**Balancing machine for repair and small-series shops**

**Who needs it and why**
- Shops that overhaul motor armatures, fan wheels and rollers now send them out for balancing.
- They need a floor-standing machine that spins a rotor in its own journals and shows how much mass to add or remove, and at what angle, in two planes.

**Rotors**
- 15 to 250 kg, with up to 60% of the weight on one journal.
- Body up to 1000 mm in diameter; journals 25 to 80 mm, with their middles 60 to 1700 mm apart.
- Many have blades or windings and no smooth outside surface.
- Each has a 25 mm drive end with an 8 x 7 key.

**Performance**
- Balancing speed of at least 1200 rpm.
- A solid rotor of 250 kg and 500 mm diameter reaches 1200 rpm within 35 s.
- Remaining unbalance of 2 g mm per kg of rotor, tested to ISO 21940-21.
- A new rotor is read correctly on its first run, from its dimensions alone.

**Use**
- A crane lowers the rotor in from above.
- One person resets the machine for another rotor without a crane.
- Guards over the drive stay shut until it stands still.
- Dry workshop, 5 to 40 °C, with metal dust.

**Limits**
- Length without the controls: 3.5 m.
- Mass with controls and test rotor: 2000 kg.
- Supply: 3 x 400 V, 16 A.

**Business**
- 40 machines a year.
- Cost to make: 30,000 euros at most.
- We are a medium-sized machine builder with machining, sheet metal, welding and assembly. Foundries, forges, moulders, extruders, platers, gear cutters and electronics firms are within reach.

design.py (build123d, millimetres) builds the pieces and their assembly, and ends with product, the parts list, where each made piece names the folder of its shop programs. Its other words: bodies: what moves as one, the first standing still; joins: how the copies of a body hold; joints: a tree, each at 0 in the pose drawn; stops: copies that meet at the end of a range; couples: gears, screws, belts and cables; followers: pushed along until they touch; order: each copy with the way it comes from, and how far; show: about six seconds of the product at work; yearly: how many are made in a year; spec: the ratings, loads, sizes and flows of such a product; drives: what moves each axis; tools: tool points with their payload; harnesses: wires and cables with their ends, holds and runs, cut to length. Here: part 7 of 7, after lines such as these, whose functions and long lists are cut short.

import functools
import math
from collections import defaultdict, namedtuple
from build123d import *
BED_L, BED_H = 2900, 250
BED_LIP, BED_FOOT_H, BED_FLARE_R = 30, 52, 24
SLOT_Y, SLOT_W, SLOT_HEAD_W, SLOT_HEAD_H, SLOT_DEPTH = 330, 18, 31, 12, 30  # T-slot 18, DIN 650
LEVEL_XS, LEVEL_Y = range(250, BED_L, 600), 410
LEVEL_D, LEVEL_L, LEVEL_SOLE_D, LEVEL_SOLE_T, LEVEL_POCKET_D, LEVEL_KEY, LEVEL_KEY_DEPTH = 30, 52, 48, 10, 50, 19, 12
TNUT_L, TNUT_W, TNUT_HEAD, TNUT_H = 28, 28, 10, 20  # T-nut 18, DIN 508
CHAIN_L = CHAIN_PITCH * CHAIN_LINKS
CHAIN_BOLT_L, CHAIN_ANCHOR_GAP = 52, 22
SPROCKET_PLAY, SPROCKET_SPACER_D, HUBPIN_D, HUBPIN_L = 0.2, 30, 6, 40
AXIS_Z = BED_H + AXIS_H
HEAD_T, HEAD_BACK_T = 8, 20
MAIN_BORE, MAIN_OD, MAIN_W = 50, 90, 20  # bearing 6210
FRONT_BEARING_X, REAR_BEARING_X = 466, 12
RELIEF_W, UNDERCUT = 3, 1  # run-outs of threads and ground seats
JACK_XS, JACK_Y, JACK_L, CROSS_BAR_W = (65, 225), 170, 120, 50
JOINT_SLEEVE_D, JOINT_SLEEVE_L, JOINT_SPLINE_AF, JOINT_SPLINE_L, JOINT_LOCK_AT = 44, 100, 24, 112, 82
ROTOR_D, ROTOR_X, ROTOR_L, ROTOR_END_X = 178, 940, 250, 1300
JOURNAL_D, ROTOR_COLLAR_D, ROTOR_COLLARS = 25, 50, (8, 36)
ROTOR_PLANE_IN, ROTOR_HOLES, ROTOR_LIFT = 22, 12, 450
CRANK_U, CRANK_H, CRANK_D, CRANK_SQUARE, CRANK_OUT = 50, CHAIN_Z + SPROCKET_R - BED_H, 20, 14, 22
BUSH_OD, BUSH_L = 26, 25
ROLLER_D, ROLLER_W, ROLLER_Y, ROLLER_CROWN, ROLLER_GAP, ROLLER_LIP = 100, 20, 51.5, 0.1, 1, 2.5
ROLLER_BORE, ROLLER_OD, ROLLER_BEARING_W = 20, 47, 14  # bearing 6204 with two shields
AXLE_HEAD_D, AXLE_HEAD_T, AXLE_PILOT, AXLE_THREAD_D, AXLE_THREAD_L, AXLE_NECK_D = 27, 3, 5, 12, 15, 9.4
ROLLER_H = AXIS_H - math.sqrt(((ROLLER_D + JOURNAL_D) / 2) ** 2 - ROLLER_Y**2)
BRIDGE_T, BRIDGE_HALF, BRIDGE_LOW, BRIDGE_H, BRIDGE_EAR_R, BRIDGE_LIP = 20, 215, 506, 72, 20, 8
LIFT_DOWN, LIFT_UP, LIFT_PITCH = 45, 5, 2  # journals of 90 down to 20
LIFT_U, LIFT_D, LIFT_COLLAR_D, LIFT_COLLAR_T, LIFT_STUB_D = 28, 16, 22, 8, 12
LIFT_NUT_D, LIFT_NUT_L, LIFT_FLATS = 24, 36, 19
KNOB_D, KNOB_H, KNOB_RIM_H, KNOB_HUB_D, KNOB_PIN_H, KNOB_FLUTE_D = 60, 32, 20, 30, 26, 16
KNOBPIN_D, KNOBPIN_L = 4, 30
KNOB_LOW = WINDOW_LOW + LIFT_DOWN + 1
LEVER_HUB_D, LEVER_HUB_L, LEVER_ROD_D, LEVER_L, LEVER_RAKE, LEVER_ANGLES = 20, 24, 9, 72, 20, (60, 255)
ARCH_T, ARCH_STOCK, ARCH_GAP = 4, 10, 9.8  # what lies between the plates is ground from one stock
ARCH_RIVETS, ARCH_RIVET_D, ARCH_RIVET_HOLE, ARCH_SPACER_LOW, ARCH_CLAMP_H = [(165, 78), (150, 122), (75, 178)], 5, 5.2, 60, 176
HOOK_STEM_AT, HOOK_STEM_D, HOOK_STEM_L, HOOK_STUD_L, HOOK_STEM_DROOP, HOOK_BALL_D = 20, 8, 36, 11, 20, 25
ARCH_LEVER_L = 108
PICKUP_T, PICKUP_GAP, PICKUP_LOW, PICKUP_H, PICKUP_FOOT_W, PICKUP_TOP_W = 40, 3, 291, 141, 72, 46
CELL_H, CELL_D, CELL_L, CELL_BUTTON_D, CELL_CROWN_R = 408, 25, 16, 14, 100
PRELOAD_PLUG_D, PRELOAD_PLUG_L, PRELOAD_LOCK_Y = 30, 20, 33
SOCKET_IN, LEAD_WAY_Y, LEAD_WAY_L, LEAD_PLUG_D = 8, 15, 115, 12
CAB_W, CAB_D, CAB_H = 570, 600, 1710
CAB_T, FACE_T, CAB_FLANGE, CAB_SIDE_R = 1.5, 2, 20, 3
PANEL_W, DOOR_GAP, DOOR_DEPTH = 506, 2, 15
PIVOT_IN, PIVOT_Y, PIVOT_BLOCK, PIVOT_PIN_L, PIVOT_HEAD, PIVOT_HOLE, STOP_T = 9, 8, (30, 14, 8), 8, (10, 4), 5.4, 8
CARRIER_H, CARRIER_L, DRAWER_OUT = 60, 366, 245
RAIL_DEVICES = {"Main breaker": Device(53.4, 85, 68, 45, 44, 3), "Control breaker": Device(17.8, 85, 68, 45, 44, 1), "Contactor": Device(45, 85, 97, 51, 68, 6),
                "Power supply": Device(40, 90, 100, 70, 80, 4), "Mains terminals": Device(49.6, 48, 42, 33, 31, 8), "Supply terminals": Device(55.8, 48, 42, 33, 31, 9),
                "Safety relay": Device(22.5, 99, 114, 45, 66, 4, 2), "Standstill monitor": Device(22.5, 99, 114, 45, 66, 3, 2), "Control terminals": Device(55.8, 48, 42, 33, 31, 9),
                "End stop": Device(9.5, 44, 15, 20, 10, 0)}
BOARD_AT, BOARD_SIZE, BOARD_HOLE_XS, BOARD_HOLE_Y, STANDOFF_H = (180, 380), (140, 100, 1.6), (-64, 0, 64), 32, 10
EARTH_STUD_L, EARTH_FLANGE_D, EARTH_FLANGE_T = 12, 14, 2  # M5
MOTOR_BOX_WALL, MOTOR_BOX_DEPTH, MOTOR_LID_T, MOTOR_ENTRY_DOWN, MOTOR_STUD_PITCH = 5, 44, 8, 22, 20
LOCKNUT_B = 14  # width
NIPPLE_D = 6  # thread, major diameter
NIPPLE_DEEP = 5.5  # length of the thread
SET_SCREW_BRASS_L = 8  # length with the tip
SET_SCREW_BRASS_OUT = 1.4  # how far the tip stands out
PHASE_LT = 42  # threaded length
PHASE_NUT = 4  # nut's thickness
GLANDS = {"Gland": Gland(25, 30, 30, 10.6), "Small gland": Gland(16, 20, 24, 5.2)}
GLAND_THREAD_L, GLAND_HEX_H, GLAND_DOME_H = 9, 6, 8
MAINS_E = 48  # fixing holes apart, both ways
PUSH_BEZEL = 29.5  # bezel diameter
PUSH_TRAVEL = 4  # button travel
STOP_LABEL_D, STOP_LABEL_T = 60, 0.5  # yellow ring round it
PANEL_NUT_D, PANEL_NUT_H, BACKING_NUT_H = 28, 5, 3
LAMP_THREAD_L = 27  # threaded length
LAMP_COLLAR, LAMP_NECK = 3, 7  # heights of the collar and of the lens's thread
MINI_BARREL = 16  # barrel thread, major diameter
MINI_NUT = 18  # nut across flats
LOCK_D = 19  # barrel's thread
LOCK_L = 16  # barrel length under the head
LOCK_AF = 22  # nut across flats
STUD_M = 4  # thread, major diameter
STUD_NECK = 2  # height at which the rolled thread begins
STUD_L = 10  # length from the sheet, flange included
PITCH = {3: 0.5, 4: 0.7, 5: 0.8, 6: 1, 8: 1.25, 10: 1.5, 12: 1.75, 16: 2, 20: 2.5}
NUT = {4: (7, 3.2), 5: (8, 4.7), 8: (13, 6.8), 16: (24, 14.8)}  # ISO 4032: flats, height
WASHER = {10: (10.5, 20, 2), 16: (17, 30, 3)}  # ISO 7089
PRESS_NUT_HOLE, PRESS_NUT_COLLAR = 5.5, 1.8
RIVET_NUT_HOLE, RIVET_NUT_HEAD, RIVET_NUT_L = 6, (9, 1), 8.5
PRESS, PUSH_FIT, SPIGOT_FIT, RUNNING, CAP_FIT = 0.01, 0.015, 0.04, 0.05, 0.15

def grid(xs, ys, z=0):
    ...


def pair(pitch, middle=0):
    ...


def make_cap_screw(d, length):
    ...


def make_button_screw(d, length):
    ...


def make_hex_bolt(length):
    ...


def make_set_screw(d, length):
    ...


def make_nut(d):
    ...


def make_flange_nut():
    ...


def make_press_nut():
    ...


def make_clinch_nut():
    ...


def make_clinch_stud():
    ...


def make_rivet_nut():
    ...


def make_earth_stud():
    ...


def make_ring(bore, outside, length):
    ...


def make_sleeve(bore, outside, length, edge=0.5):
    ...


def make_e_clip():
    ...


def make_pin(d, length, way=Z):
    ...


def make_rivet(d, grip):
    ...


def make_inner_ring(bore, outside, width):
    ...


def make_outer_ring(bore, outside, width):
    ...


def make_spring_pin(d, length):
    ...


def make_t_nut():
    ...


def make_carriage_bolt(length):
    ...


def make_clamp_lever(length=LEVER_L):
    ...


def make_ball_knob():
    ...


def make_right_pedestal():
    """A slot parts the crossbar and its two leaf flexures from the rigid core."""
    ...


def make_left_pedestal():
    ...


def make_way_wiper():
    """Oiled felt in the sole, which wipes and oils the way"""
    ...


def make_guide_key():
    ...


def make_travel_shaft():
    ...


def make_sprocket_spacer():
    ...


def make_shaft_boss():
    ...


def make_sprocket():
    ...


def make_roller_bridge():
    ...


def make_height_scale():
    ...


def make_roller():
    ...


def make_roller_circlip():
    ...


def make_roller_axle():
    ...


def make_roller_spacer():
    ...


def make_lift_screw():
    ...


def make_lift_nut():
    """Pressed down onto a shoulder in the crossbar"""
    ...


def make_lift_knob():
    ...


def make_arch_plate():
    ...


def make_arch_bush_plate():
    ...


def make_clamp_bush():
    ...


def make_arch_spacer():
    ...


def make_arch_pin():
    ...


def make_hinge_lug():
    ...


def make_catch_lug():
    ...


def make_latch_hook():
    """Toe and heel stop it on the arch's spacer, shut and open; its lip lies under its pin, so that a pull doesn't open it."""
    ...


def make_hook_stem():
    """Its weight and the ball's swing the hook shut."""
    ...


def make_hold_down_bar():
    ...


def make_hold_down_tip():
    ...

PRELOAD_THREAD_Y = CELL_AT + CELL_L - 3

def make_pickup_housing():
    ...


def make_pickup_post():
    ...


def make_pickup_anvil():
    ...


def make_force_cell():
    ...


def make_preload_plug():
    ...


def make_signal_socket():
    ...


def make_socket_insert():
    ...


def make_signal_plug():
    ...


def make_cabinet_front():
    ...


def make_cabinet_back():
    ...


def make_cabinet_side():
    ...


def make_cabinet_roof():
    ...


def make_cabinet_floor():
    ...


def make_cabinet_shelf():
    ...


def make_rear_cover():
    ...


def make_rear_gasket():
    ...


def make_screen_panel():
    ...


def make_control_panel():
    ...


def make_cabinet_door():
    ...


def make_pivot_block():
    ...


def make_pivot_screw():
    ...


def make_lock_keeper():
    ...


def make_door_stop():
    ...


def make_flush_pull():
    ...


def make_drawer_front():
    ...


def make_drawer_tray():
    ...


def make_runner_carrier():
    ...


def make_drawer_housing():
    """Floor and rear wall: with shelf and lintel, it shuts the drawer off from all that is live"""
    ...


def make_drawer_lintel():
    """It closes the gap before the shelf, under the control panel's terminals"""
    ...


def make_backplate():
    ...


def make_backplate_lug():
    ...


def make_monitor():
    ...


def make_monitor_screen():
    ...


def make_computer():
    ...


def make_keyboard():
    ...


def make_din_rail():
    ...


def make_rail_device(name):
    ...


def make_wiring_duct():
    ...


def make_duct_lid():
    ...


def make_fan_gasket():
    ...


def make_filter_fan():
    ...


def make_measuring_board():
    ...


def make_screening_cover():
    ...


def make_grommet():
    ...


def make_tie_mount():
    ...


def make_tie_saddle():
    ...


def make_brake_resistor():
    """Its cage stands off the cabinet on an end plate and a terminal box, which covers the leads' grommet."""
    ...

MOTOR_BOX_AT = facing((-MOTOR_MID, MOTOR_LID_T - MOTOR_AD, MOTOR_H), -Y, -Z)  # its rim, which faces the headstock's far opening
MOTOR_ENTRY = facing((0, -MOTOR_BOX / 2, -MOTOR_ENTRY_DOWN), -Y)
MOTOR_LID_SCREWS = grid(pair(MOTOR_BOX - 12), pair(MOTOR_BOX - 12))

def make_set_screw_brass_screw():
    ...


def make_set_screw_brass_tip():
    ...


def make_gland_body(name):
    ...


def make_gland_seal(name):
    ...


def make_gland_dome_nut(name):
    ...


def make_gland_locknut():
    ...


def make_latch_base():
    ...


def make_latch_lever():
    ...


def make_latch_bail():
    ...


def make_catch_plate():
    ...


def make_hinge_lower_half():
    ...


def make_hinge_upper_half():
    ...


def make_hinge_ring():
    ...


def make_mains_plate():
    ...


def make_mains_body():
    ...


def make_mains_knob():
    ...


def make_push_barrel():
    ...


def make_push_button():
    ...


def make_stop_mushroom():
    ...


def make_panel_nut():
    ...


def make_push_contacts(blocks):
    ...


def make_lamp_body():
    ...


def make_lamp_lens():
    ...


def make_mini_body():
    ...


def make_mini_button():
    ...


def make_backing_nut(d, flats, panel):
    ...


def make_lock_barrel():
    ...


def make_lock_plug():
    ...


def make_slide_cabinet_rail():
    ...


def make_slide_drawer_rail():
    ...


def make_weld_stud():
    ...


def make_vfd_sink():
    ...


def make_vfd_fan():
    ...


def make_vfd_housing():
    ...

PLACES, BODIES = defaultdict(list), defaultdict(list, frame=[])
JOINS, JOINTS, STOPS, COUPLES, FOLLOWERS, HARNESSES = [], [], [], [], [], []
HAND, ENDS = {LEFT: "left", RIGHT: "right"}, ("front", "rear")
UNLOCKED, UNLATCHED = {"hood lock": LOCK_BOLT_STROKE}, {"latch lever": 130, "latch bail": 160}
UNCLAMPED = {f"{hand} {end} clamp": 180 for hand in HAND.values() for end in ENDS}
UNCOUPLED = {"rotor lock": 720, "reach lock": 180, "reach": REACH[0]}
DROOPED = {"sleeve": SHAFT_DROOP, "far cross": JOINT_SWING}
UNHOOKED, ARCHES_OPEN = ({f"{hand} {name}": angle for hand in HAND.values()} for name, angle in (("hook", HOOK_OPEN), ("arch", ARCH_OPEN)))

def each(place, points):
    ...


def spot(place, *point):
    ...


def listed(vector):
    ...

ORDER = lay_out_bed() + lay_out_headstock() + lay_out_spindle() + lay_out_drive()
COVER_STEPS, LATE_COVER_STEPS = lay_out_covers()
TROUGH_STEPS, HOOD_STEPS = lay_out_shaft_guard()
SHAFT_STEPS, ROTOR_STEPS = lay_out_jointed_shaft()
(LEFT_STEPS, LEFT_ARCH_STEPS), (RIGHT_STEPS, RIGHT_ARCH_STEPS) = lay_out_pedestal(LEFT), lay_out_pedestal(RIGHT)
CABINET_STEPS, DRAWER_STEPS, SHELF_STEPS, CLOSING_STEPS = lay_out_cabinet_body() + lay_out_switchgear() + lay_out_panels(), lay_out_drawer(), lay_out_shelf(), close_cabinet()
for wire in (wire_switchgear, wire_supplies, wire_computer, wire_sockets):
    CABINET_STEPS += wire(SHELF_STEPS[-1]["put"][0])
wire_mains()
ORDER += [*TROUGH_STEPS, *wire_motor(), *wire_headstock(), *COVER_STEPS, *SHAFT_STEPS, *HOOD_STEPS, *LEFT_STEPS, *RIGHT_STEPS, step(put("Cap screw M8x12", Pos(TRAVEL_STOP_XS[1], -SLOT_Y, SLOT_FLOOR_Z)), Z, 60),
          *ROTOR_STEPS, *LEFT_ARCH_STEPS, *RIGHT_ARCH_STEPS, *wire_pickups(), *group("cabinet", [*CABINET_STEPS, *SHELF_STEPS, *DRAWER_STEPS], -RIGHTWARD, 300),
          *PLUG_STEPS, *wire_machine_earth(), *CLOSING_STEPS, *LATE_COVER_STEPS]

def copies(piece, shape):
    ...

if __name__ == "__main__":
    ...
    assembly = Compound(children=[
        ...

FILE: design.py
        *copies("Latch base", make_latch_base()),  # Latch base
        *copies("Latch lever", make_latch_lever()),  # Latch lever
        *copies("Latch bail", make_latch_bail()),  # Latch bail
        *copies("Latch catch", make_catch_plate()),  # Latch catch
        *copies("Hood hinge pin half", make_hinge_lower_half()),  # Hood hinge pin half
        *copies("Hood hinge socket half", make_hinge_upper_half()),  # Hood hinge socket half
        *copies("Hood hinge ring", make_hinge_ring()),  # Hood hinge ring
        *copies("Left pedestal", make_left_pedestal()),  # Left pedestal
        *copies("Right pedestal", make_right_pedestal()),  # Right pedestal
        *copies("Guide key", make_guide_key()),  # Guide key
        *copies("Way wiper", make_way_wiper()),  # Way wiper
        *copies("Travel shaft", make_travel_shaft()),  # Travel shaft
        *copies("Shaft boss", make_shaft_boss()),  # Shaft boss
        *copies("Travel bush", make_sleeve(CRANK_D, BUSH_OD + 4 * PRESS, BUSH_L)),  # Travel bush
        *copies("Sprocket", make_sprocket()),  # Sprocket
        *copies("Sprocket spacer", make_sprocket_spacer()),  # Sprocket spacer
        *copies("T-nut", make_t_nut()),  # T-nut
        *copies("Roller bridge", make_roller_bridge()),  # Roller bridge
        *copies("Height scale", make_height_scale()),  # Height scale
        *copies("Roller", make_roller()),  # Roller
        *copies("Roller axle", make_roller_axle()),  # Roller axle
        *copies("Roller spacer", make_roller_spacer()),  # Roller spacer
        *copies("Roller bearing inner ring", make_inner_ring(ROLLER_BORE, ROLLER_OD, ROLLER_BEARING_W)),  # Roller bearing inner ring
        *copies("Roller bearing outer ring", make_outer_ring(ROLLER_BORE, ROLLER_OD, ROLLER_BEARING_W)),  # Roller bearing outer ring
        *copies("Roller circlip", make_roller_circlip()),  # Roller circlip
        *copies("Lift screw", make_lift_screw()),  # Lift screw
        *copies("Lift nut", make_lift_nut()),  # Lift nut
        *copies("Lift knob", make_lift_knob()),  # Lift knob
        *copies("Bridge bolt", make_carriage_bolt(55)),  # Bridge bolt
        *copies("Arch bolt", make_carriage_bolt(35)),  # Arch bolt
        *copies("Clamp lever", make_clamp_lever()),  # Clamp lever
        *copies("Arch lever", make_clamp_lever(ARCH_LEVER_L)),  # Arch lever
        *copies("Arch plate", make_arch_plate()),  # Arch plate
        *copies("Arch bush plate", make_arch_bush_plate()),  # Arch bush plate
        *copies("Clamp bush", make_clamp_bush()),  # Clamp bush
        *copies("Arch spacer", make_arch_spacer()),  # Arch spacer
        *copies("Arch pin", make_arch_pin()),  # Arch pin
        *copies("E-clip", make_e_clip()),  # E-clip
        *copies("Hinge lug", make_hinge_lug()),  # Hinge lug
        *copies("Catch lug", make_catch_lug()),  # Catch lug
        *copies("Latch hook", make_latch_hook()),  # Latch hook
        *copies("Left hold-down bar", make_hold_down_bar()),  # Left hold-down bar
        *copies("Right hold-down bar", make_hold_down_bar()),  # Right hold-down bar
        *copies("Hold-down tip", make_hold_down_tip()),  # Hold-down tip
        *copies("Hook stem", make_hook_stem()),  # Hook stem
        *copies("Ball knob", make_ball_knob()),  # Ball knob
        *copies("Pickup housing", make_pickup_housing()),  # Pickup housing
        *copies("Pickup post", make_pickup_post()),  # Pickup post
        *copies("Preload plug", make_preload_plug()),  # Preload plug
        *copies("Pickup anvil", make_pickup_anvil()),  # Pickup anvil
        *copies("Force cell", make_force_cell()),  # Force cell
        *copies("Signal socket", make_signal_socket()),  # Signal socket
        *copies("Socket insert", make_socket_insert()),  # Socket insert
        *copies("Signal plug", make_signal_plug()),  # Signal plug
        *copies("Cabinet front", make_cabinet_front()),  # Cabinet front
        *copies("Cabinet back", make_cabinet_back()),  # Cabinet back
        *copies("Cabinet side", make_cabinet_side()),  # Cabinet side
        *copies("Cabinet roof", make_cabinet_roof()),  # Cabinet roof
        *copies("Cabinet floor", make_cabinet_floor()),  # Cabinet floor
        *copies("Cabinet shelf", make_cabinet_shelf()),  # Cabinet shelf
        *copies("Rear cover", make_rear_cover()),  # Rear cover
        *copies("Rear gasket", make_rear_gasket()),  # Rear gasket
        *copies("Runner carrier", make_runner_carrier()),  # Runner carrier
        *copies("Backplate", make_backplate()),  # Backplate
        *copies("Backplate lug", make_backplate_lug()),  # Backplate lug
        *copies("Drawer housing", make_drawer_housing()),  # Drawer housing
        *copies("Drawer lintel", make_drawer_lintel()),  # Drawer lintel
        *copies("Pivot block", make_pivot_block()),  # Pivot block
        *copies("Lock keeper", make_lock_keeper()),  # Lock keeper
        *copies("Door stop", make_door_stop()),  # Door stop
        *copies("Screen panel", make_screen_panel()),  # Screen panel
        *copies("Control panel", make_control_panel()),  # Control panel
        *copies("Cabinet door", make_cabinet_door()),  # Cabinet door
        *copies("Drawer front", make_drawer_front()),  # Drawer front
        *copies("Drawer tray", make_drawer_tray()),  # Drawer tray
        *copies("Pivot screw", make_pivot_screw()),  # Pivot screw
        *copies("Door washer", make_ring(5.3, 10, DOOR_GAP)),  # Door washer
        *copies("Flush pull", make_flush_pull()),  # Flush pull
        *copies("Lock barrel", make_lock_barrel()),  # Lock barrel
        *copies("Lock plug", make_lock_plug()),  # Lock plug
        *copies("Lock nut", make_backing_nut(LOCK_D, LOCK_AF, CAB_T)),  # Lock nut
        *copies("Runner cabinet rail", make_slide_cabinet_rail()),  # Runner cabinet rail
        *copies("Runner drawer rail", make_slide_drawer_rail()),  # Runner drawer rail
        *copies("Monitor case", make_monitor()),  # Monitor case
        *copies("Monitor screen", make_monitor_screen()),  # Monitor screen
        *copies("Computer", make_computer()),  # Computer
        *copies("Keyboard", make_keyboard()),  # Keyboard
        *copies("Main switch plate", make_mains_plate()),  # Main switch plate
        *copies("Main switch body", make_mains_body()),  # Main switch body
        *copies("Main switch knob", make_mains_knob()),  # Main switch knob
        *copies("Lamp body", make_lamp_body()),  # Lamp body
        *copies("Lamp lens", make_lamp_lens()),  # Lamp lens
        *copies("Lamp nut", make_panel_nut()),  # Lamp nut
        *copies("Stop button barrel", make_push_barrel()),  # Stop button barrel
        *copies("Stop button cap", make_stop_mushroom()),  # Stop button cap
        *copies("Stop button nut", make_panel_nut()),  # Stop button nut
        *copies("Stop button contacts", make_push_contacts(2)),  # Stop button contacts
        *copies("Stop label", make_ring(PUSH_BEZEL + 0.5, STOP_LABEL_D, STOP_LABEL_T)),  # Stop label
        *copies("Start button barrel", make_push_barrel()),  # Start button barrel
        *copies("Start button cap", make_push_button()),  # Start button cap
        *copies("Start button nut", make_panel_nut()),  # Start button nut
        *copies("Start button contacts", make_push_contacts(1)),  # Start button contacts
        *copies("Computer button body", make_mini_body()),  # Computer button body
        *copies("Computer button cap", make_mini_button()),  # Computer button cap
        *copies("Computer button nut", make_backing_nut(MINI_BARREL, MINI_NUT, FACE_T)),  # Computer button nut
        *copies("Inverter sink", make_vfd_sink()),  # Inverter sink
        *copies("Inverter housing", make_vfd_housing()),  # Inverter housing
        *copies("Inverter fan", make_vfd_fan()),  # Inverter fan
        *copies("Brake resistor", make_brake_resistor()),  # Brake resistor
        *copies("DIN rail", make_din_rail()),  # DIN rail
        *copies("Main breaker", make_rail_device("Main breaker")),  # Main breaker
        *copies("Control breaker", make_rail_device("Control breaker")),  # Control breaker
        *copies("Contactor", make_rail_device("Contactor")),  # Contactor
        *copies("Power supply", make_rail_device("Power supply")),  # Power supply
        *copies("Safety relay", make_rail_device("Safety relay")),  # Safety relay
        *copies("Standstill monitor", make_rail_device("Standstill monitor")),  # Standstill monitor
        *copies("Mains terminals", make_rail_device("Mains terminals")),  # Mains terminals
        *copies("Supply terminals", make_rail_device("Supply terminals")),  # Supply terminals
        *copies("Control terminals", make_rail_device("Control terminals")),  # Control terminals
        *copies("End stop", make_rail_device("End stop")),  # End stop
        *copies("Wiring duct", make_wiring_duct()),  # Wiring duct
        *copies("Duct lid", make_duct_lid()),  # Duct lid
        *copies("Filter fan", make_filter_fan()),  # Filter fan
        *copies("Fan gasket", make_fan_gasket()),  # Fan gasket
        *copies("Measuring board", make_measuring_board()),  # Measuring board
        *copies("Standoff", make_ring(3, 4.2, STANDOFF_H)),  # Standoff
        *copies("Screening cover", make_screening_cover()),  # Screening cover
        *copies("Grommet", make_grommet()),  # Grommet
        *copies("Tie mount", make_tie_mount()),  # Tie mount
        *copies("Tie saddle", make_tie_saddle()),  # Tie saddle
        *copies("Gland body", make_gland_body("Gland")),  # Gland body
        *copies("Small gland body", make_gland_body("Small gland")),  # Small gland body
        *copies("Gland seal", make_gland_seal("Gland")),  # Gland seal
        *copies("Small gland seal", make_gland_seal("Small gland")),  # Small gland seal
        *copies("Gland dome nut", make_gland_dome_nut("Gland")),  # Gland dome nut
        *copies("Small gland dome nut", make_gland_dome_nut("Small gland")),  # Small gland dome nut
        *copies("Gland locknut", make_gland_locknut()),  # Gland locknut
        *copies("Cap screw M4x16", make_cap_screw(4, 16)),  # Cap screw M4x16
        *copies("Cap screw M4x20", make_cap_screw(4, 20)),  # Cap screw M4x20
        *copies("Cap screw M5x35", make_cap_screw(5, 35)),  # Cap screw M5x35
        *copies("Cap screw M6x16", make_cap_screw(6, 16)),  # Cap screw M6x16
        *copies("Cap screw M6x20", make_cap_screw(6, 20)),  # Cap screw M6x20
        *copies("Cap screw M8x12", make_cap_screw(8, 12)),  # Cap screw M8x12
        *copies("Cap screw M8x20", make_cap_screw(8, 20)),  # Cap screw M8x20
        *copies("Cap screw M8x30", make_cap_screw(8, 30)),  # Cap screw M8x30
        *copies("Cap screw M8x70", make_cap_screw(8, 70)),  # Cap screw M8x70
        *copies("Cap screw M16x55", make_cap_screw(16, 55)),  # Cap screw M16x55
        *copies("Cap screw M16x150", make_cap_screw(16, 150)),  # Cap screw M16x150
        *copies("Button screw M3x6", make_button_screw(3, 6)),  # Button screw M3x6
        *copies("Button screw M4x6", make_button_screw(4, 6)),  # Button screw M4x6
        *copies("Button screw M4x8", make_button_screw(4, 8)),  # Button screw M4x8
        *copies("Button screw M4x12", make_button_screw(4, 12)),  # Button screw M4x12
        *copies("Button screw M5x8", make_button_screw(5, 8)),  # Button screw M5x8
        *copies("Button screw M6x10", make_button_screw(6, 10)),  # Button screw M6x10
        *copies("Button screw M8x16", make_button_screw(8, 16)),  # Button screw M8x16
        *copies("Set screw M4x20", make_set_screw(4, 20)),  # Set screw M4x20
        *copies("Plug lock screw", make_set_screw_brass_screw()),  # Plug lock screw
        *copies("Plug lock tip", make_set_screw_brass_tip()),  # Plug lock tip
        *copies("Set screw M8x12", make_set_screw(8, 12)),  # Set screw M8x12
        *copies("Set screw M10x12", make_set_screw(10, 12)),  # Set screw M10x12
        *copies("Set screw M12x10", make_set_screw(12, 10)),  # Set screw M12x10
        *copies("Set screw M16x30", make_set_screw(16, 30)),  # Set screw M16x30
        *copies("Hex bolt M10x30", make_hex_bolt(30)),  # Hex bolt M10x30
        *copies("Flange nut M4", make_flange_nut()),  # Flange nut M4
        *copies("Nut M5", make_nut(5)),  # Nut M5
        *copies("Nut M8", make_nut(8)),  # Nut M8
        *copies("Nut M16", make_nut(16)),  # Nut M16
        *copies("Washer M10", make_ring(*WASHER[10])),  # Washer M10
        *copies("Washer M16", make_ring(*WASHER[16])),  # Washer M16
        *copies("Dowel 10x40", make_pin(10, 40)),  # Dowel 10x40
        *copies("Rivet 4x3.2", make_rivet(4, 3.2)),  # Rivet 4x3.2
        *copies("Rivet 5x17.8", make_rivet(ARCH_RIVET_D, ARCH_GAP + 2 * ARCH_T)),  # Rivet 5x17.8

        *copies("Press nut M4", make_press_nut()),  # Press nut M4
        *copies("Clinch nut M6", make_clinch_nut()),  # Clinch nut M6
        *copies("Clinch stud M5", make_clinch_stud()),  # Clinch stud M5
        *copies("Rivet nut M4", make_rivet_nut()),  # Rivet nut M4
        *copies("Spring pin 4x30", make_spring_pin(KNOBPIN_D, KNOBPIN_L)),  # Spring pin 4x30
        *copies("Spring pin 6x40", make_spring_pin(HUBPIN_D, HUBPIN_L)),  # Spring pin 6x40
        *copies("Weld stud", make_weld_stud()),  # Weld stud
        *copies("Earth stud", make_earth_stud()),  # Earth stud
    ])

IRON, MILD, SHEET, C45, FREE_CUTTING = "cast iron GJL-300", "mild steel S235", "steel DC01", "steel C45", "free-cutting steel 11SMnPb30"
STRUCTURAL, BRONZE = "structural steel S355", "bronze CuSn12"
BLUE, WHITE, GUARD_GREY, DARK = "#3b465f paint", "#e6e7e6 paint", "#77829a paint", "#26262e paint"
CABINET_GREY, PANEL_WHITE, BLACK, ZINC = "#58595c paint", "#f1f1f0 paint", "blackened steel", "zinc steel"
MOTOR = "three-phase foot motor, frame 132S, 5.5 kW, 1450 rpm, 400 V 11 A, terminal box on the side, eye bolt"
INVERTER = "frequency inverter 7.5 kW, 400 V, 17 A, 150 x 232 x 232, with brake chopper, RS-485 and two fans"
JOINTED_SHAFT = "telescopic universal-joint shaft, DIN 90 flanges, 220 to 260 long, 80 N m, balanced"
PHASE_SENSOR = "inductive sensor M12, flush, 2 mm, PNP 24 V, plug M12"
GUARD_LOCK = "solenoid guard lock 120 x 40 x 40, 24 V 0.4 A, spring-locked bolt 2000 N with hand release, two safety outputs, plug M12 with 5 pins"
FILTER_FAN = "snap-in filter fan 204 x 204 with foam gasket, 105 m3/h, 230 V 19 W"
PANEL_SOCKET = "panel socket M12, 5 pins, solder cups, with O-ring, IP67"  # its O-ring and the glands' sealing rings are not drawn
TOGGLE_LATCH = "toggle latch 75 x 25, wire bail, zinc steel, 750 N"
HOOD_HINGE = "weld-on bullet hinge 10 x 50, 18 kg a pair"
CAM_LOCK = "cam lock 19 x 16, cam 45, keyed alike"
RUNNER = "partial-extension ball slide 35 x 350, opens 245, 20 kg"
MONITOR = "open-frame LCD monitor 19 inch, 230 V 25 W"
MAIN_SWITCH = "rotary cam switch 32 A, 2 positions 0-1, 3-pole, plate 64 x 64"
SIGNAL_LAMP = "signal lamp 22 mm, LED, 24 V AC/DC, white, screw terminals"
STOP_BUTTON = "emergency stop push button 22 mm, latching mushroom 40, turn to release, 2 NC with positive opening"
START_BUTTON = "industrial push button 22 mm, momentary, flush, 1 NO"
COMPUTER_BUTTON = "panel push button 16 mm, momentary, flush, 3 A"
GLAND, SMALL_GLAND = (f"{kind} gland M{gland.d} x 1.5 with sealing ring, IP68, for a cable of {gland.cable}" for kind, gland in zip(("brass EMC", "nylon"), GLANDS.values()))
DUCT = "slotted wiring duct 40 x 60 with lid, 840 long, mitred"
ROTOR_KG, RUN = 300, 1440
ROLLERS, LEVERS = ([f"{hand} {end} {name}" for hand in HAND.values() for end in ENDS] for name in ("roller", "lever"))


def made(name, material, finish, **words):
    return name, {"folder": name.lower().replace(" ", "_").replace("-", "_"), "material": material, "finish": finish, **words}


def bought(name, sold_as, material=None, finish=None, grams=None, **words):
    known = {"material": material, "finish": finish, "grams": grams}
    return name, {"bought": sold_as, **{word: value for word, value in known.items() if value}, **words}


def gland_neck_thread(name, male):
    d, _, high, _ = GLANDS[name]
    return thread(male, d, 1.5, GLAND_HEX_H + (0 if male else 2), high - GLAND_DOME_H + (0 if male else 1))


def thread(male, d, pitch, *ends):
    """Its ends are points, or heights on the piece's z axis."""
    start, end = (list(p) if isinstance(p, tuple) else [0, 0, p] for p in ends)
    return {"male": male, "d": d, "pitch": pitch, "from": start, "to": end}


product = {
    "name": "Rotor dynamic balancing machine",
    "yearly": 40,
    "pieces": dict([
        made("Bed", IRON, BLUE, threads=[thread(False, LEVEL_D, 1.5, (x, y, LEVEL_SOLE_T), (x, y, BED_FOOT_H)) for x, y, _ in grid(LEVEL_XS, pair(2 * LEVEL_Y))]),
        made("Levelling foot", FREE_CUTTING, BLACK, threads=[thread(True, LEVEL_D, 1.5, LEVEL_SOLE_T + RELIEF_W, LEVEL_L)]),
        bought("Travel chain", "roller chain 10B-1, 139 pitches, with two M8 tension bolts", "steel", "#59627a paint", 2150, threads=[thread(True, 8, 1.25, (x, 0, 0), (x + s * 34, 0, 0)) for s, x in ((1, -CHAIN_BOLT_L), (-1, CHAIN_L + CHAIN_BOLT_L))]),
        made("Chain anchor", MILD, BLUE),
        made("Headstock front", MILD, BLUE),
        made("Headstock near side", MILD, BLUE),
        made("Headstock far side", MILD, BLUE),
        made("Headstock rib", MILD, BLUE),
        made("Headstock back", MILD, BLUE),
        made("Headstock top", MILD, BLUE),
        made("Lifting boss", MILD, BLUE),
        made("Headstock foot", MILD, BLUE),
        made("Nose ring", MILD, BLUE),
        made("Motor plate", MILD, BLUE),
        made("Cross bar", MILD, BLUE, threads=[thread(False, 16, 2, (0, y, 0), (0, y, HEAD_BACK_T)) for y in pair(2 * JACK_Y)]),
        made("Side cover", SHEET, BLUE),
        made("Nose cover", SHEET, BLUE),
        made("Belt guard", SHEET, BLUE),
        made("Belt guard end", SHEET, BLUE),
        made("Belt guard side", SHEET, BLUE),
        made("Guard post", FREE_CUTTING, ZINC, threads=[thread(True, 10, 1.5, -16, -3)]),
        bought("Blind grommet", "blind grommet for a hole of 32 in a wall of 8", "rubber", "black rubber", 8),
        made("Spindle housing", IRON, DARK),
        bought("Grease nipple", "grease nipple M6, DIN 71412 A, straight", "zinc steel", ZINC, 3.1, threads=[thread(True, NIPPLE_D, 1, -NIPPLE_DEEP, 0)]),
        made("Spindle", C45, "steel", threads=[thread(True, MAIN_BORE, 1.5, REAR_BEARING_X - LOCKNUT_B - 2, REAR_BEARING_X)]),
        made("Bearing spacer", MILD, "steel"),
        made("Front cap", C45, BLACK),
        made("Rear cap", C45, BLACK),
        bought("Spindle bearing inner ring", "BEARING 6210"),
        bought("Spindle bearing outer ring", "BEARING 6210"),
        bought("Bearing spring", "wave spring for a bearing of 90, 6 free, 400 N at 4", "spring steel", BLACK, 14),
        bought("Front seal", "rotary shaft seal 60 x 80 x 8, type A, nbr", "rubber NBR", "black rubber", 30),
        bought("Rear seal", "rotary shaft seal 45 x 62 x 8, type A, nbr", "rubber NBR", "black rubber", 20),
        bought("Spindle lock nut", "precision lock nut M50 x 1.5, 70 x 14, four slots, axial locking screws", "alloy steel 42CrMo4", BLACK, 195, threads=[thread(False, 50, 1.5, 0, LOCKNUT_B)]),
        bought("Nose key", "parallel key DIN 6885 A 10 x 8 x 40", "steel C45", "steel", 24),
        bought("Tail key", "parallel key DIN 6885 A 10 x 8 x 70", "steel C45", "steel", 43),
        made("Drive flange", C45, BLACK),
        made("Angle dial", C45, "chrome"),
        made("Pulley", IRON, BLACK),
        bought("V-belt", "V-belt A, 13 x 8, inside length 1220", "rubber", "black rubber", 131, flexible=True),
        bought("Motor housing", MOTOR, "aluminium", "grey paint", 28300, threads=[thread(False, d, pitch, *(tuple(listed(spot(place, 0, 0, -deep))) for deep in (0, depth))) for d, pitch, depth, places in
               ((25, 1.5, MOTOR_BOX_WALL, [MOTOR_BOX_AT * MOTOR_ENTRY]), (4, 0.7, 12, each(MOTOR_BOX_AT, MOTOR_LID_SCREWS))) for place in places]),
        bought("Motor lid", MOTOR, "aluminium", "grey paint", 260),
        bought("Motor cowl", MOTOR, "mild steel", "black paint", 1260),
        bought("Motor shaft", MOTOR, "steel C45", "steel", 12180),
        bought("Jack stud", f"ROD M16x{JACK_L}"),
        made("Phase bracket", SHEET, ZINC),
        bought("Phase sensor", PHASE_SENSOR, "brass, nickel plated", "nickel", 28, threads=[thread(True, 12, 1, 0, -PHASE_LT)]),
        bought("Thin nut M12", "thin hexagon nut M12 x 1, 17 across flats, 4 thick", "brass, nickel plated", "nickel", 4.6, threads=[thread(False, 12, 1, 0, PHASE_NUT)]),
        bought("Flange yoke", JOINTED_SHAFT, "alloy steel 42CrMo4", BLACK, 620),
        bought("Joint cross", JOINTED_SHAFT, "alloy steel 42CrMo4", BLACK, 215),
        bought("Joint circlip", JOINTED_SHAFT, "spring steel", "steel", 0.8),
        bought("Sleeve yoke", JOINTED_SHAFT, "alloy steel 42CrMo4", BLACK, 1000, threads=[thread(False, 8, 1.25, (JOINT_SLEEVE_D / 2, 0, JOINT_LOCK_AT), (JOINT_SPLINE_AF / 2, 0, JOINT_LOCK_AT))]),
        bought("Sliding yoke", JOINTED_SHAFT, "alloy steel 42CrMo4", BLACK, 650),
        made("Rotor adapter", C45, BLACK),
        bought("Proving rotor", "proving rotor 50 kg, ISO 21940-21, journals 25, drive end with key 8 x 7", "steel C45", "steel", 50000, prop=True),
        made("Bracket plate", MILD, GUARD_GREY),
        made("Guard bracket", MILD, GUARD_GREY),
        made("Guard trough", SHEET, GUARD_GREY),
        made("Shaft rest", MILD, GUARD_GREY),
        made("Guard hood", SHEET, GUARD_GREY),
        made("Hood flag", STRUCTURAL, GUARD_GREY),
        bought("Interlock switch", GUARD_LOCK, "PA6-GF30 V0", "black plastic", 380),
        bought("Interlock bolt", GUARD_LOCK, "stainless steel 304", "stainless steel", 11),
        bought("Latch base", TOGGLE_LATCH, "zinc steel", ZINC, 8.9),
        bought("Latch lever", TOGGLE_LATCH, "zinc steel", ZINC, 12),
        bought("Latch bail", TOGGLE_LATCH, "zinc steel", ZINC, 5.5),
        bought("Latch catch", "catch plate for toggle latch 75, 25 wide, zinc steel, 1000 N", "zinc steel", ZINC, 4.6),
        bought("Hood hinge pin half", HOOD_HINGE, "mild steel S235", GUARD_GREY, 18.5),
        bought("Hood hinge socket half", HOOD_HINGE, "mild steel S235", GUARD_GREY, 10.6),
        bought("Hood hinge ring", HOOD_HINGE, "brass", "brass", 0.43),
        made("Left pedestal", "ductile iron GJS-600", WHITE),
        made("Right pedestal", "ductile iron GJS-600", WHITE),
        made("Guide key", C45, BLACK),
        made("Way wiper", "felt", "#8c8a84 plastic"),
        made("Travel shaft", C45, BLACK),
        made("Shaft boss", BRONZE, DARK),
        bought("Travel bush", "sintered bronze bush 20 x 26 x 25", "sintered bronze", "bronze", 36),
        bought("Sprocket", "sprocket 10B-1, 15 teeth, bore 20, cross-drilled 6", "steel C45", BLACK, 520),
        made("Sprocket spacer", FREE_CUTTING, BLACK),
        bought("T-nut", "T-nut DIN 508 M16 for slot 18", "steel C45", BLACK, 70, threads=[thread(False, 16, 2, -TNUT_HEAD, TNUT_H - TNUT_HEAD)]),
        made("Roller bridge", C45, BLACK, threads=[thread(False, AXLE_THREAD_D, PITCH[AXLE_THREAD_D], (AXLE_PILOT + 1, y, ROLLER_H - BRIDGE_LOW), (BRIDGE_T, y, ROLLER_H - BRIDGE_LOW)) for y in pair(2 * ROLLER_Y)]),
        made("Height scale", "aluminium 5052-H32", "aluminium"),
        made("Roller", "bearing steel 100Cr6", BLACK),
        made("Roller axle", "alloy steel 42CrMo4", BLACK, threads=[thread(True, AXLE_THREAD_D, PITCH[AXLE_THREAD_D], -AXLE_PILOT - RELIEF_W, -AXLE_PILOT - AXLE_THREAD_L)]),
        made("Roller spacer", C45, BLACK),
        bought("Roller bearing inner ring", "BEARING 6204"),
        bought("Roller bearing outer ring", "BEARING 6204"),
        bought("Roller circlip", "internal circlip DIN 472 47 x 1.75", "spring steel", BLACK, 6, flexible=True),
        made("Lift screw", C45, BLACK, threads=[thread(True, LIFT_D, LIFT_PITCH, KNOB_H, BRIDGE_LOW - KNOB_LOW - LIFT_COLLAR_T - 4)]),
        made("Lift nut", "bronze CuAl10", "bronze", threads=[thread(False, LIFT_D, LIFT_PITCH, 0, LIFT_NUT_L)]),
        made("Lift knob", FREE_CUTTING, "chrome"),
        bought("Bridge bolt", "carriage bolt DIN 603 M10 x 55", "steel", ZINC, 46, threads=[thread(True, 10, 1.5, -29, -55)]),
        bought("Arch bolt", "carriage bolt DIN 603 M10 x 35", "steel", BLACK, 34, threads=[thread(True, 10, 1.5, -9, -35)]),
        bought("Clamp lever", "clamping lever nut M10, lever 72, steel", "steel", "chrome", 75, threads=[thread(False, 10, 1.5, 0, LEVER_HUB_L - 4)]),
        bought("Arch lever", "clamping lever nut M10, lever 108, steel", "steel", BLACK, 93, threads=[thread(False, 10, 1.5, 0, LEVER_HUB_L - 4)]),
        made("Arch plate", STRUCTURAL, BLACK),
        made("Arch bush plate", STRUCTURAL, BLACK),
        made("Clamp bush", C45, BLACK),
        made("Arch spacer", STRUCTURAL, BLACK),
        made("Arch pin", C45, BLACK),
        bought("E-clip", "DIN6799 8"),
        made("Hinge lug", STRUCTURAL, BLACK),
        made("Catch lug", STRUCTURAL, BLACK),
        made("Latch hook", STRUCTURAL, BLACK),
        made("Left hold-down bar", MILD, BLACK, folder="hold_down_bar"),
        made("Right hold-down bar", MILD, "#d9706a paint", folder="hold_down_bar"),
        made("Hold-down tip", "phenolic laminate", "#6b3a34 plastic"),
        made("Hook stem", STRUCTURAL, BLACK, threads=[thread(True, 6, 1, HOOK_STEM_L + 2, HOOK_STEM_L + HOOK_STUD_L)]),
        bought("Ball knob", "ball knob DIN 319 E, 25, with a steel bush M6", "bakelite", "black plastic", 13, threads=[thread(False, 6, 1, 0, 14)]),
        made("Pickup housing", C45, GUARD_GREY, threads=[thread(False, PRELOAD_PLUG_D, 1.5, (0, PRELOAD_THREAD_Y, CELL_H - PICKUP_LOW), (0, PICKUP_TOP_W, CELL_H - PICKUP_LOW))]),
        made("Pickup post", C45, BLACK),
        made("Preload plug", C45, BLACK, threads=[thread(True, PRELOAD_PLUG_D, 1.5, 0, PRELOAD_PLUG_L)]),
        made("Pickup anvil", "bearing steel 100Cr6", "steel"),
        bought("Force cell", "piezoelectric force cell 25 x 16, 5 kN, ceramic, 400 pC/N, crowned hard load button, insulated from its case, with leads", "stainless steel 304", "stainless steel", 55),
        bought("Signal socket", PANEL_SOCKET, "brass", "nickel", 7, threads=[thread(True, 12, 1, 0, -SOCKET_IN), thread(True, 12, 1, 5, 11)]),
        bought("Socket insert", PANEL_SOCKET, "PA6-GF30", "black plastic", 2),
        bought("Signal plug", "cable plug M12, 5 pins, metal shell", "brass", "nickel", 13, threads=[thread(False, 12, 1, 5, 11)]),
        made("Cabinet front", SHEET, CABINET_GREY),
        made("Cabinet back", SHEET, CABINET_GREY),
        made("Cabinet side", SHEET, CABINET_GREY),
        made("Cabinet roof", SHEET, CABINET_GREY),
        made("Cabinet floor", SHEET, CABINET_GREY),
        made("Cabinet shelf", SHEET, CABINET_GREY),
        made("Rear cover", SHEET, CABINET_GREY),
        bought("Rear gasket", "self-adhesive EPDM foam tape 19 x 1.5, 3.1 m, butted at the corners", "foam", "black rubber", 14),
        made("Runner carrier", SHEET, CABINET_GREY),
        made("Backplate", "galvanised steel DX51D", ZINC),
        made("Backplate lug", SHEET, CABINET_GREY),
        made("Drawer housing", SHEET, CABINET_GREY),
        made("Drawer lintel", SHEET, CABINET_GREY),
        made("Pivot block", MILD, CABINET_GREY, threads=[thread(False, 6, 1, *pair(PIVOT_BLOCK[2]))]),
        made("Lock keeper", MILD, CABINET_GREY),
        made("Door stop", MILD, CABINET_GREY),
        made("Screen panel", SHEET, PANEL_WHITE),
        made("Control panel", SHEET, PANEL_WHITE),
        made("Cabinet door", SHEET, PANEL_WHITE),
        made("Drawer front", SHEET, PANEL_WHITE),
        made("Drawer tray", SHEET, PANEL_WHITE),
        made("Pivot screw", FREE_CUTTING, ZINC, threads=[thread(True, 6, 1, -2, -PIVOT_BLOCK[2])]),
        bought("Door washer", "nylon thrust washer 5.3 x 10 x 2", "PA6", "white plastic", 0.13),
        bought("Flush pull", "snap-in flush pull 90 x 36", "ABS", "#e2e2e2 plastic", 13),
        bought("Lock barrel", CAM_LOCK, "zinc die-cast", "black paint", 17.6, threads=[thread(True, 19, 1, 0, -LOCK_L)]),
        bought("Lock plug", CAM_LOCK, "zinc die-cast", "black paint", 25),
        bought("Lock nut", CAM_LOCK, "zinc steel", ZINC, 3.2, threads=[thread(False, 19, 1, -CAB_T, -CAB_T - BACKING_NUT_H)]),
        bought("Runner cabinet rail", RUNNER, "zinc steel", ZINC, 150),
        bought("Runner drawer rail", RUNNER, "zinc steel", ZINC, 113),
        bought("Monitor case", MONITOR, "zinc steel", "black paint", 3600),
        bought("Monitor screen", MONITOR, "glass", "#eeeacb paint", 550),
        bought("Computer", "industrial computer 230 V 90 W, wall-mount case, isolated RS-485", "zinc steel", "black paint", 5500),
        bought("Keyboard", "USB keyboard with touch pad 5 V", "ABS", "black plastic", 550),
        bought("Main switch plate", MAIN_SWITCH, "abs", "#e8e8e8 plastic", 20),
        bought("Main switch body", MAIN_SWITCH, "pa6", "black plastic", 166, threads=[thread(False, 4, 0.7, (x, y, -2), (x, y, -14)) for x in pair(MAINS_E) for y in pair(MAINS_E)]),
        bought("Main switch knob", MAIN_SWITCH, "pa6", "black plastic", 16),
        bought("Lamp body", SIGNAL_LAMP, "pa6", "light grey plastic", 13.7, threads=[thread(True, 22, 1.5, 0, -LAMP_THREAD_L), thread(True, 22, 1, LAMP_COLLAR, LAMP_NECK)]),
        bought("Lamp lens", SIGNAL_LAMP, "pc", "#b9b9b9 plastic", 3, threads=[thread(False, 22, 1, LAMP_COLLAR, LAMP_NECK + 1)]),
        bought("Lamp nut", SIGNAL_LAMP, "pa6", "black plastic", 2, threads=[thread(False, 22, 1.5, -2, -7)]),
        bought("Stop button barrel", STOP_BUTTON, "pa66", "yellow plastic", 12, threads=[thread(True, 22, 1.5, -1, -14)]),
        bought("Stop button cap", STOP_BUTTON, "pc", "red plastic", 20),
        bought("Stop button nut", STOP_BUTTON, "pa66", "grey plastic", 3, threads=[thread(False, 22, 1.5, -2, -7)]),
        bought("Stop button contacts", STOP_BUTTON, "pa66", "grey plastic", 19),
        bought("Stop label", "self-adhesive yellow ring for an emergency stop button, 30 x 60 x 0.5", "PVC", "yellow plastic", 1.5),
        bought("Start button barrel", START_BUTTON, "pa66", "green plastic", 12, threads=[thread(True, 22, 1.5, -1, -14)]),
        bought("Start button cap", START_BUTTON, "pc", "green plastic", 2.5),
        bought("Start button nut", START_BUTTON, "pa66", "grey plastic", 3, threads=[thread(False, 22, 1.5, -2, -7)]),
        bought("Start button contacts", START_BUTTON, "pa66", "grey plastic", 19),
        bought("Computer button body", COMPUTER_BUTTON, "stainless steel 304", "dark grey paint", 13.7, threads=[thread(True, 16, 1, 0, -15)]),
        bought("Computer button cap", COMPUTER_BUTTON, "stainless steel 304", "dark grey paint", 2.3),
        bought("Computer button nut", COMPUTER_BUTTON, "nickel brass", "nickel", 2.4, threads=[thread(False, 16, 1, -2, -5)]),
        bought("Inverter sink", INVERTER, "aluminium", "aluminium", 1620),
        bought("Inverter housing", INVERTER, "pc-abs v0", "dark grey plastic", 1980),
        bought("Inverter fan", INVERTER, "PBT-GF30", "black plastic", 60),
        bought("Brake resistor", "steel-grid brake resistor 75 ohm 3 kW in a vented cage IP20, with thermal cut-out and leads", "zinc steel", ZINC, 7000),
        bought("DIN rail", "DIN rail 35 x 7.5, 270 long", "zinc steel", ZINC, 94),
        bought("Main breaker", "circuit breaker 3-pole C16 400 V", "PA6-GF30 V0", "light grey plastic", 204),
        bought("Control breaker", "circuit breaker 1-pole C4 230 V", "PA6-GF30 V0", "light grey plastic", 68),
        bought("Contactor", "contactor 3-pole 25 A with 2 NO, coil 24 V DC with suppressor", "PA6-GF30 V0", "light grey plastic", 254),
        bought("Power supply", "rail power supply 24 V 2.5 A 60 W", "PA6-GF30 V0", "light grey plastic", 290),
        bought("Safety relay", "safety relay 24 V DC, two channels, monitored start, 2 NO at once and 2 NO delayed up to 300 s", "PA6-GF30 V0", "yellow plastic", 235),
        bought("Standstill monitor", "sensorless safe standstill monitor 24 V DC for motors up to 690 V, 1 NO and 1 NC", "PA6-GF30 V0", "yellow plastic", 200),
        bought("Mains terminals", "block of 8 rail terminals 4 mm2 32 A: 4 PE, N, L1, L2, L3", "PA6-GF30 V0", "light grey plastic", 90),
        bought("Supply terminals", "block of 9 rail terminals 4 mm2 32 A, bridged as 3 x L, N, PE", "PA6-GF30 V0", "light grey plastic", 95),
        bought("Control terminals", "block of 9 rail terminals 4 mm2 32 A, bridged 3 + 3, and 3 single", "PA6-GF30 V0", "light grey plastic", 84),
        bought("End stop", "screw end stop for a rail of 35", "PA6-GF30 V0", "grey plastic", 7, threads=[thread(False, 4, 0.7, 5.5, 5.5 + RAIL_DEVICES["End stop"].depth)]),
        bought("Wiring duct", DUCT, "PVC", "grey plastic", 254),
        bought("Duct lid", DUCT, "PVC", "grey plastic", 94),
        bought("Filter fan", FILTER_FAN, "abs v0", "light grey plastic", 1300),
        bought("Fan gasket", FILTER_FAN, "foam", "black rubber", 3),
        made("Measuring board", "FR4", "green plastic"),
        bought("Standoff", "STANDOFF M3x10"),
        made("Screening cover", SHEET, ZINC),
        bought("Grommet", "snap-in cable bush, hole 32, bore 25", "PA6", "black plastic", 3),
        bought("Tie mount", "self-adhesive cable tie mount 19 x 19", "PA6", "white plastic", 1),
        bought("Tie saddle", "cable tie saddle 22 x 14 for a screw M5", "PA6", "black plastic", 2),
        bought("Gland body", GLAND, "brass", "nickel", 42, threads=[thread(True, 25, 1.5, 0, -GLAND_THREAD_L), gland_neck_thread("Gland", True)]),
        bought("Gland seal", GLAND, "rubber", "black rubber", 3.2),
        bought("Gland dome nut", GLAND, "brass", "nickel", 28, threads=[gland_neck_thread("Gland", False)]),
        bought("Gland locknut", GLAND, "brass", "nickel", 16, threads=[thread(False, 25, 1.5, 0, GLAND_HEX_H)]),
        bought("Small gland body", SMALL_GLAND, "pa6", "black plastic", 4, threads=[thread(True, 16, 1.5, 0, -GLAND_THREAD_L), gland_neck_thread("Small gland", True)]),
        bought("Small gland seal", SMALL_GLAND, "rubber", "black rubber", 1.5),
        bought("Small gland dome nut", SMALL_GLAND, "pa6", "black plastic", 2.5, threads=[gland_neck_thread("Small gland", False)]),
        bought("Cap screw M4x16", "ISO4762 M4x16"),
        bought("Cap screw M4x20", "ISO4762 M4x20"),
        bought("Cap screw M5x35", "ISO4762 M5x35"),
        bought("Cap screw M6x16", "ISO4762 M6x16"),
        bought("Cap screw M6x20", "ISO4762 M6x20"),
        bought("Cap screw M8x12", "ISO4762 M8x12"),
        bought("Cap screw M8x20", "ISO4762 M8x20"),
        bought("Cap screw M8x30", "ISO4762 M8x30"),
        bought("Cap screw M8x70", "ISO4762 M8x70"),
        bought("Cap screw M16x55", "ISO4762 M16x55"),
        bought("Cap screw M16x150", "ISO4762 M16x150"),
        bought("Button screw M3x6", "ISO7380 M3x6", finish=ZINC),
        bought("Button screw M4x6", "ISO7380 M4x6", finish=ZINC),
        bought("Button screw M4x8", "ISO7380 M4x8", finish=ZINC),
        bought("Button screw M4x12", "ISO7380 M4x12", finish=ZINC),
        bought("Button screw M5x8", "ISO7380 M5x8", finish=ZINC),
        bought("Button screw M6x10", "ISO7380 M6x10", finish=ZINC),
        bought("Button screw M8x16", "ISO7380 M8x16", finish=ZINC),
        bought("Set screw M4x20", "ISO4026 M4x20"),
        bought("Plug lock screw", "set screw with brass tip M6 x 8, socket 3", "steel, 45H", BLACK, 0.88, threads=[thread(True, 6, 1, SET_SCREW_BRASS_OUT, SET_SCREW_BRASS_L)]),
        bought("Plug lock tip", "set screw with brass tip M6 x 8, socket 3", "brass", "brass", 0.157),
        bought("Set screw M8x12", "ISO4026 M8x12"),
        bought("Set screw M10x12", "ISO4026 M10x12"),
        bought("Set screw M12x10", "ISO4026 M12x10"),
        bought("Set screw M16x30", "ISO4026 M16x30"),
        bought("Hex bolt M10x30", "ISO4017 M10x30"),
        bought("Flange nut M4", "serrated flange nut M4, flange 10", "zinc steel", ZINC, 1.4, threads=[thread(False, 4, 0.7, 0, 4.5)]),
        bought("Nut M5", "ISO4032 M5"),
        bought("Nut M8", "ISO4032 M8"),
        bought("Nut M16", "ISO4032 M16"),
        bought("Washer M10", "ISO7089 M10"),
        bought("Washer M16", "ISO7089 M16"),
        bought("Dowel 10x40", "ISO2338 10x40"),
        bought("Rivet 4x3.2", "RIVET 4x3.2"),
        bought("Rivet 5x17.8", "RIVET 5x17.8", finish=BLACK),
        bought("Press nut M4", "hexagon press nut M4 with a knurled collar, for a hole of 5.5 in sheet of 2", "zinc steel", ZINC, 0.9, threads=[thread(False, 4, 0.7, -PRESS_NUT_COLLAR, NUT[4][1])]),
        bought("Clinch nut M6", "CLINCH M6"),
        bought("Clinch stud M5", "STUD M5x12"),
        bought("Rivet nut M4", "blind rivet nut M4, flat head 9 x 1, for a hole of 6", "zinc steel", ZINC, 1.6, set=True, threads=[thread(False, 4, 0.7, -FACE_T - RIVET_NUT_HEAD[1], -RIVET_NUT_L)]),
        bought("Spring pin 4x30", "slotted spring pin ISO 8752 4 x 30, heavy duty, 11.24 kN", "spring steel", BLACK, 1.77),
        bought("Spring pin 6x40", "slotted spring pin ISO 8752 6 x 40, heavy duty, 26.04 kN", "spring steel", BLACK, 5.29),
        bought("Weld stud", "weld stud M4 x 10, ISO 13918 PT, steel 4.8, copper plated", "mild steel S235", "copper plated steel", 0.88, threads=[thread(True, STUD_M, PITCH[STUD_M], STUD_NECK, STUD_L)]),
        bought("Earth stud", "weld-on earthing stud M5 x 12, contact flange 14", "mild steel S235", "copper plated steel", 4, threads=[thread(True, 5, 0.8, EARTH_FLANGE_T, EARTH_STUD_L)]),
    ]),
    "bodies": dict(BODIES),
    "joins": JOINS,
    "joints": JOINTS,
    "stops": STOPS,
    "couples": COUPLES,
    "followers": FOLLOWERS,
    # 5.5 kW at 1450 rpm through V-belts 1:1; the inverter gives 300 to 1500 rpm and 150% of torque for the run-up
    "drives": [{"joint": "spindle", "by": ["Motor housing-1", "Motor shaft-1"], "rated": 34, "peak": 51, "speed": 9000, "brake": False},
               {"joint": "hood lock", "by": ["Interlock switch-1", "Interlock bolt-1"], "rated": 10, "peak": 15, "speed": 100, "brake": False}],
    "tools": [{"on": "Proving rotor-1", "at": [ROTOR_X + ROTOR_L / 2, 0, AXIS_Z], "payload_kg": ROTOR_KG}],
    # Bed and cabinet stand on the floor; both have holes for anchors.
    # Supplies: 3 x 400 V with N and PE, 16 A, by a 5x2.5 cable to the mains terminals, the main switch and breaker C16;
    #   230 V 1 A through breaker C4 for computer, monitor, fan and the 24 V supply; 24 V DC 2.5 A for contactor, relays, lamp, guard lock and measuring board.
    # Motor, 11 A: contactor K1, inverter, 4x2.5 screened cable whose screen the glands earth. Brake resistor, 3 kW: on the inverter's chopper. The computer sets the speed by RS-485.
    # Earth: from the mains terminals to backplate and cabinet, its door, panels and rear cover, and by a wire of its own to bed and headstock.
    # Safety relay K2: each of the guard lock's two outputs, on while the hood is shut, reaches it through a contact of the stop button; only the start button sets it.
    #   Stop or an open hood drops it: 13-14 takes away the run input, and the inverter brakes the rotor into the resistor. Both safe-torque-off inputs then lose their supply:
    #   at standstill by the monitor's 21-22, and after 120 s in any case by the delayed 37-38 and 47-48. The drive stays cut off, whatever the computer sends, until the next start.
    # Standstill monitor K3 senses the motor's own voltage, and feeds the guard lock's solenoid only while the spindle stands.
    # K1 stays in from switching on. Only the resistor's cut-out drops it, and with it K2's supply: the torque is cut at once, and the rotor coasts under the locked hood.
    # Phase sensor and force cells: screened cables to sockets in the cabinet's back, and on to the measuring board, which the computer reads by USB.
    #   The force cables' screens go through pin 5 to the board's ground, and are earthed only there.
    "harnesses": HARNESSES,
    # Screws in turning parts and the roller axles go in with medium thread locker.
    "order": ORDER,
    "show": [
        {"move": {"main switch": 60, "start button": PUSH_TRAVEL, "drawer": DRAWER_OUT}, "seconds": 0.5},
        {"move": {"start button": 0, "spindle": RUN, **dict.fromkeys(ROLLERS, -RUN * JOURNAL_D / ROLLER_D)}, "seconds": 2.2, "steady": True},
        {"move": {"stop button": PUSH_TRAVEL} | UNLOCKED, "seconds": 0.2},
        {"move": UNHOOKED | {"latch lever": 90, "latch bail": 75}, "seconds": 0.3},
        {"move": UNLATCHED, "seconds": 0.2},
        {"move": ARCHES_OPEN | {"hood": 150}, "seconds": 0.7},
        {"move": UNCOUPLED | {"reach": 0}, "seconds": 0.2},
        {"move": UNCOUPLED, "seconds": 0.2},
        {"move": {"rotor": ROTOR_LIFT} | dict.fromkeys(LEVERS, 180) | UNCLAMPED, "seconds": 0.6},
        {"move": DROOPED, "seconds": 0.2},
        {"move": {"left pedestal": 200, "right pedestal": 1100, "left lift": -5400, "right lift": -5400}, "seconds": 1.5},
    ],
    "spec": {
        "grams": 1660000,
        "size": [None, None, CAB_H],
        "work": [{"drive": f"{hand} lift", "by": "hand", "out": f"{hand} bridge", "travel": LIFT_DOWN + LIFT_UP, "newtons": 320} for hand in HAND.values()],  # a bridge and half the proving rotor
        "volts": 400,
        "watts": 5500,
        "mates": [["Bed-1", "T-slot 18", [2000, SLOT_Y, BED_H], [0, 0, 1]], ["Motor plate-1", "IEC 132S base"], ["Pulley-2", "keyed hub 38"], ["Drive flange-1", "keyed hub 35"], ["Rotor adapter-1", "keyed hub 25"]],
        "loads": [{"on": f"Roller bridge-{k}", "newtons": 1770, "way": [0, 0, -1]} for k in (1, 2)] + [{"joint": "spindle", "newton_metres": 60}],
    },
}
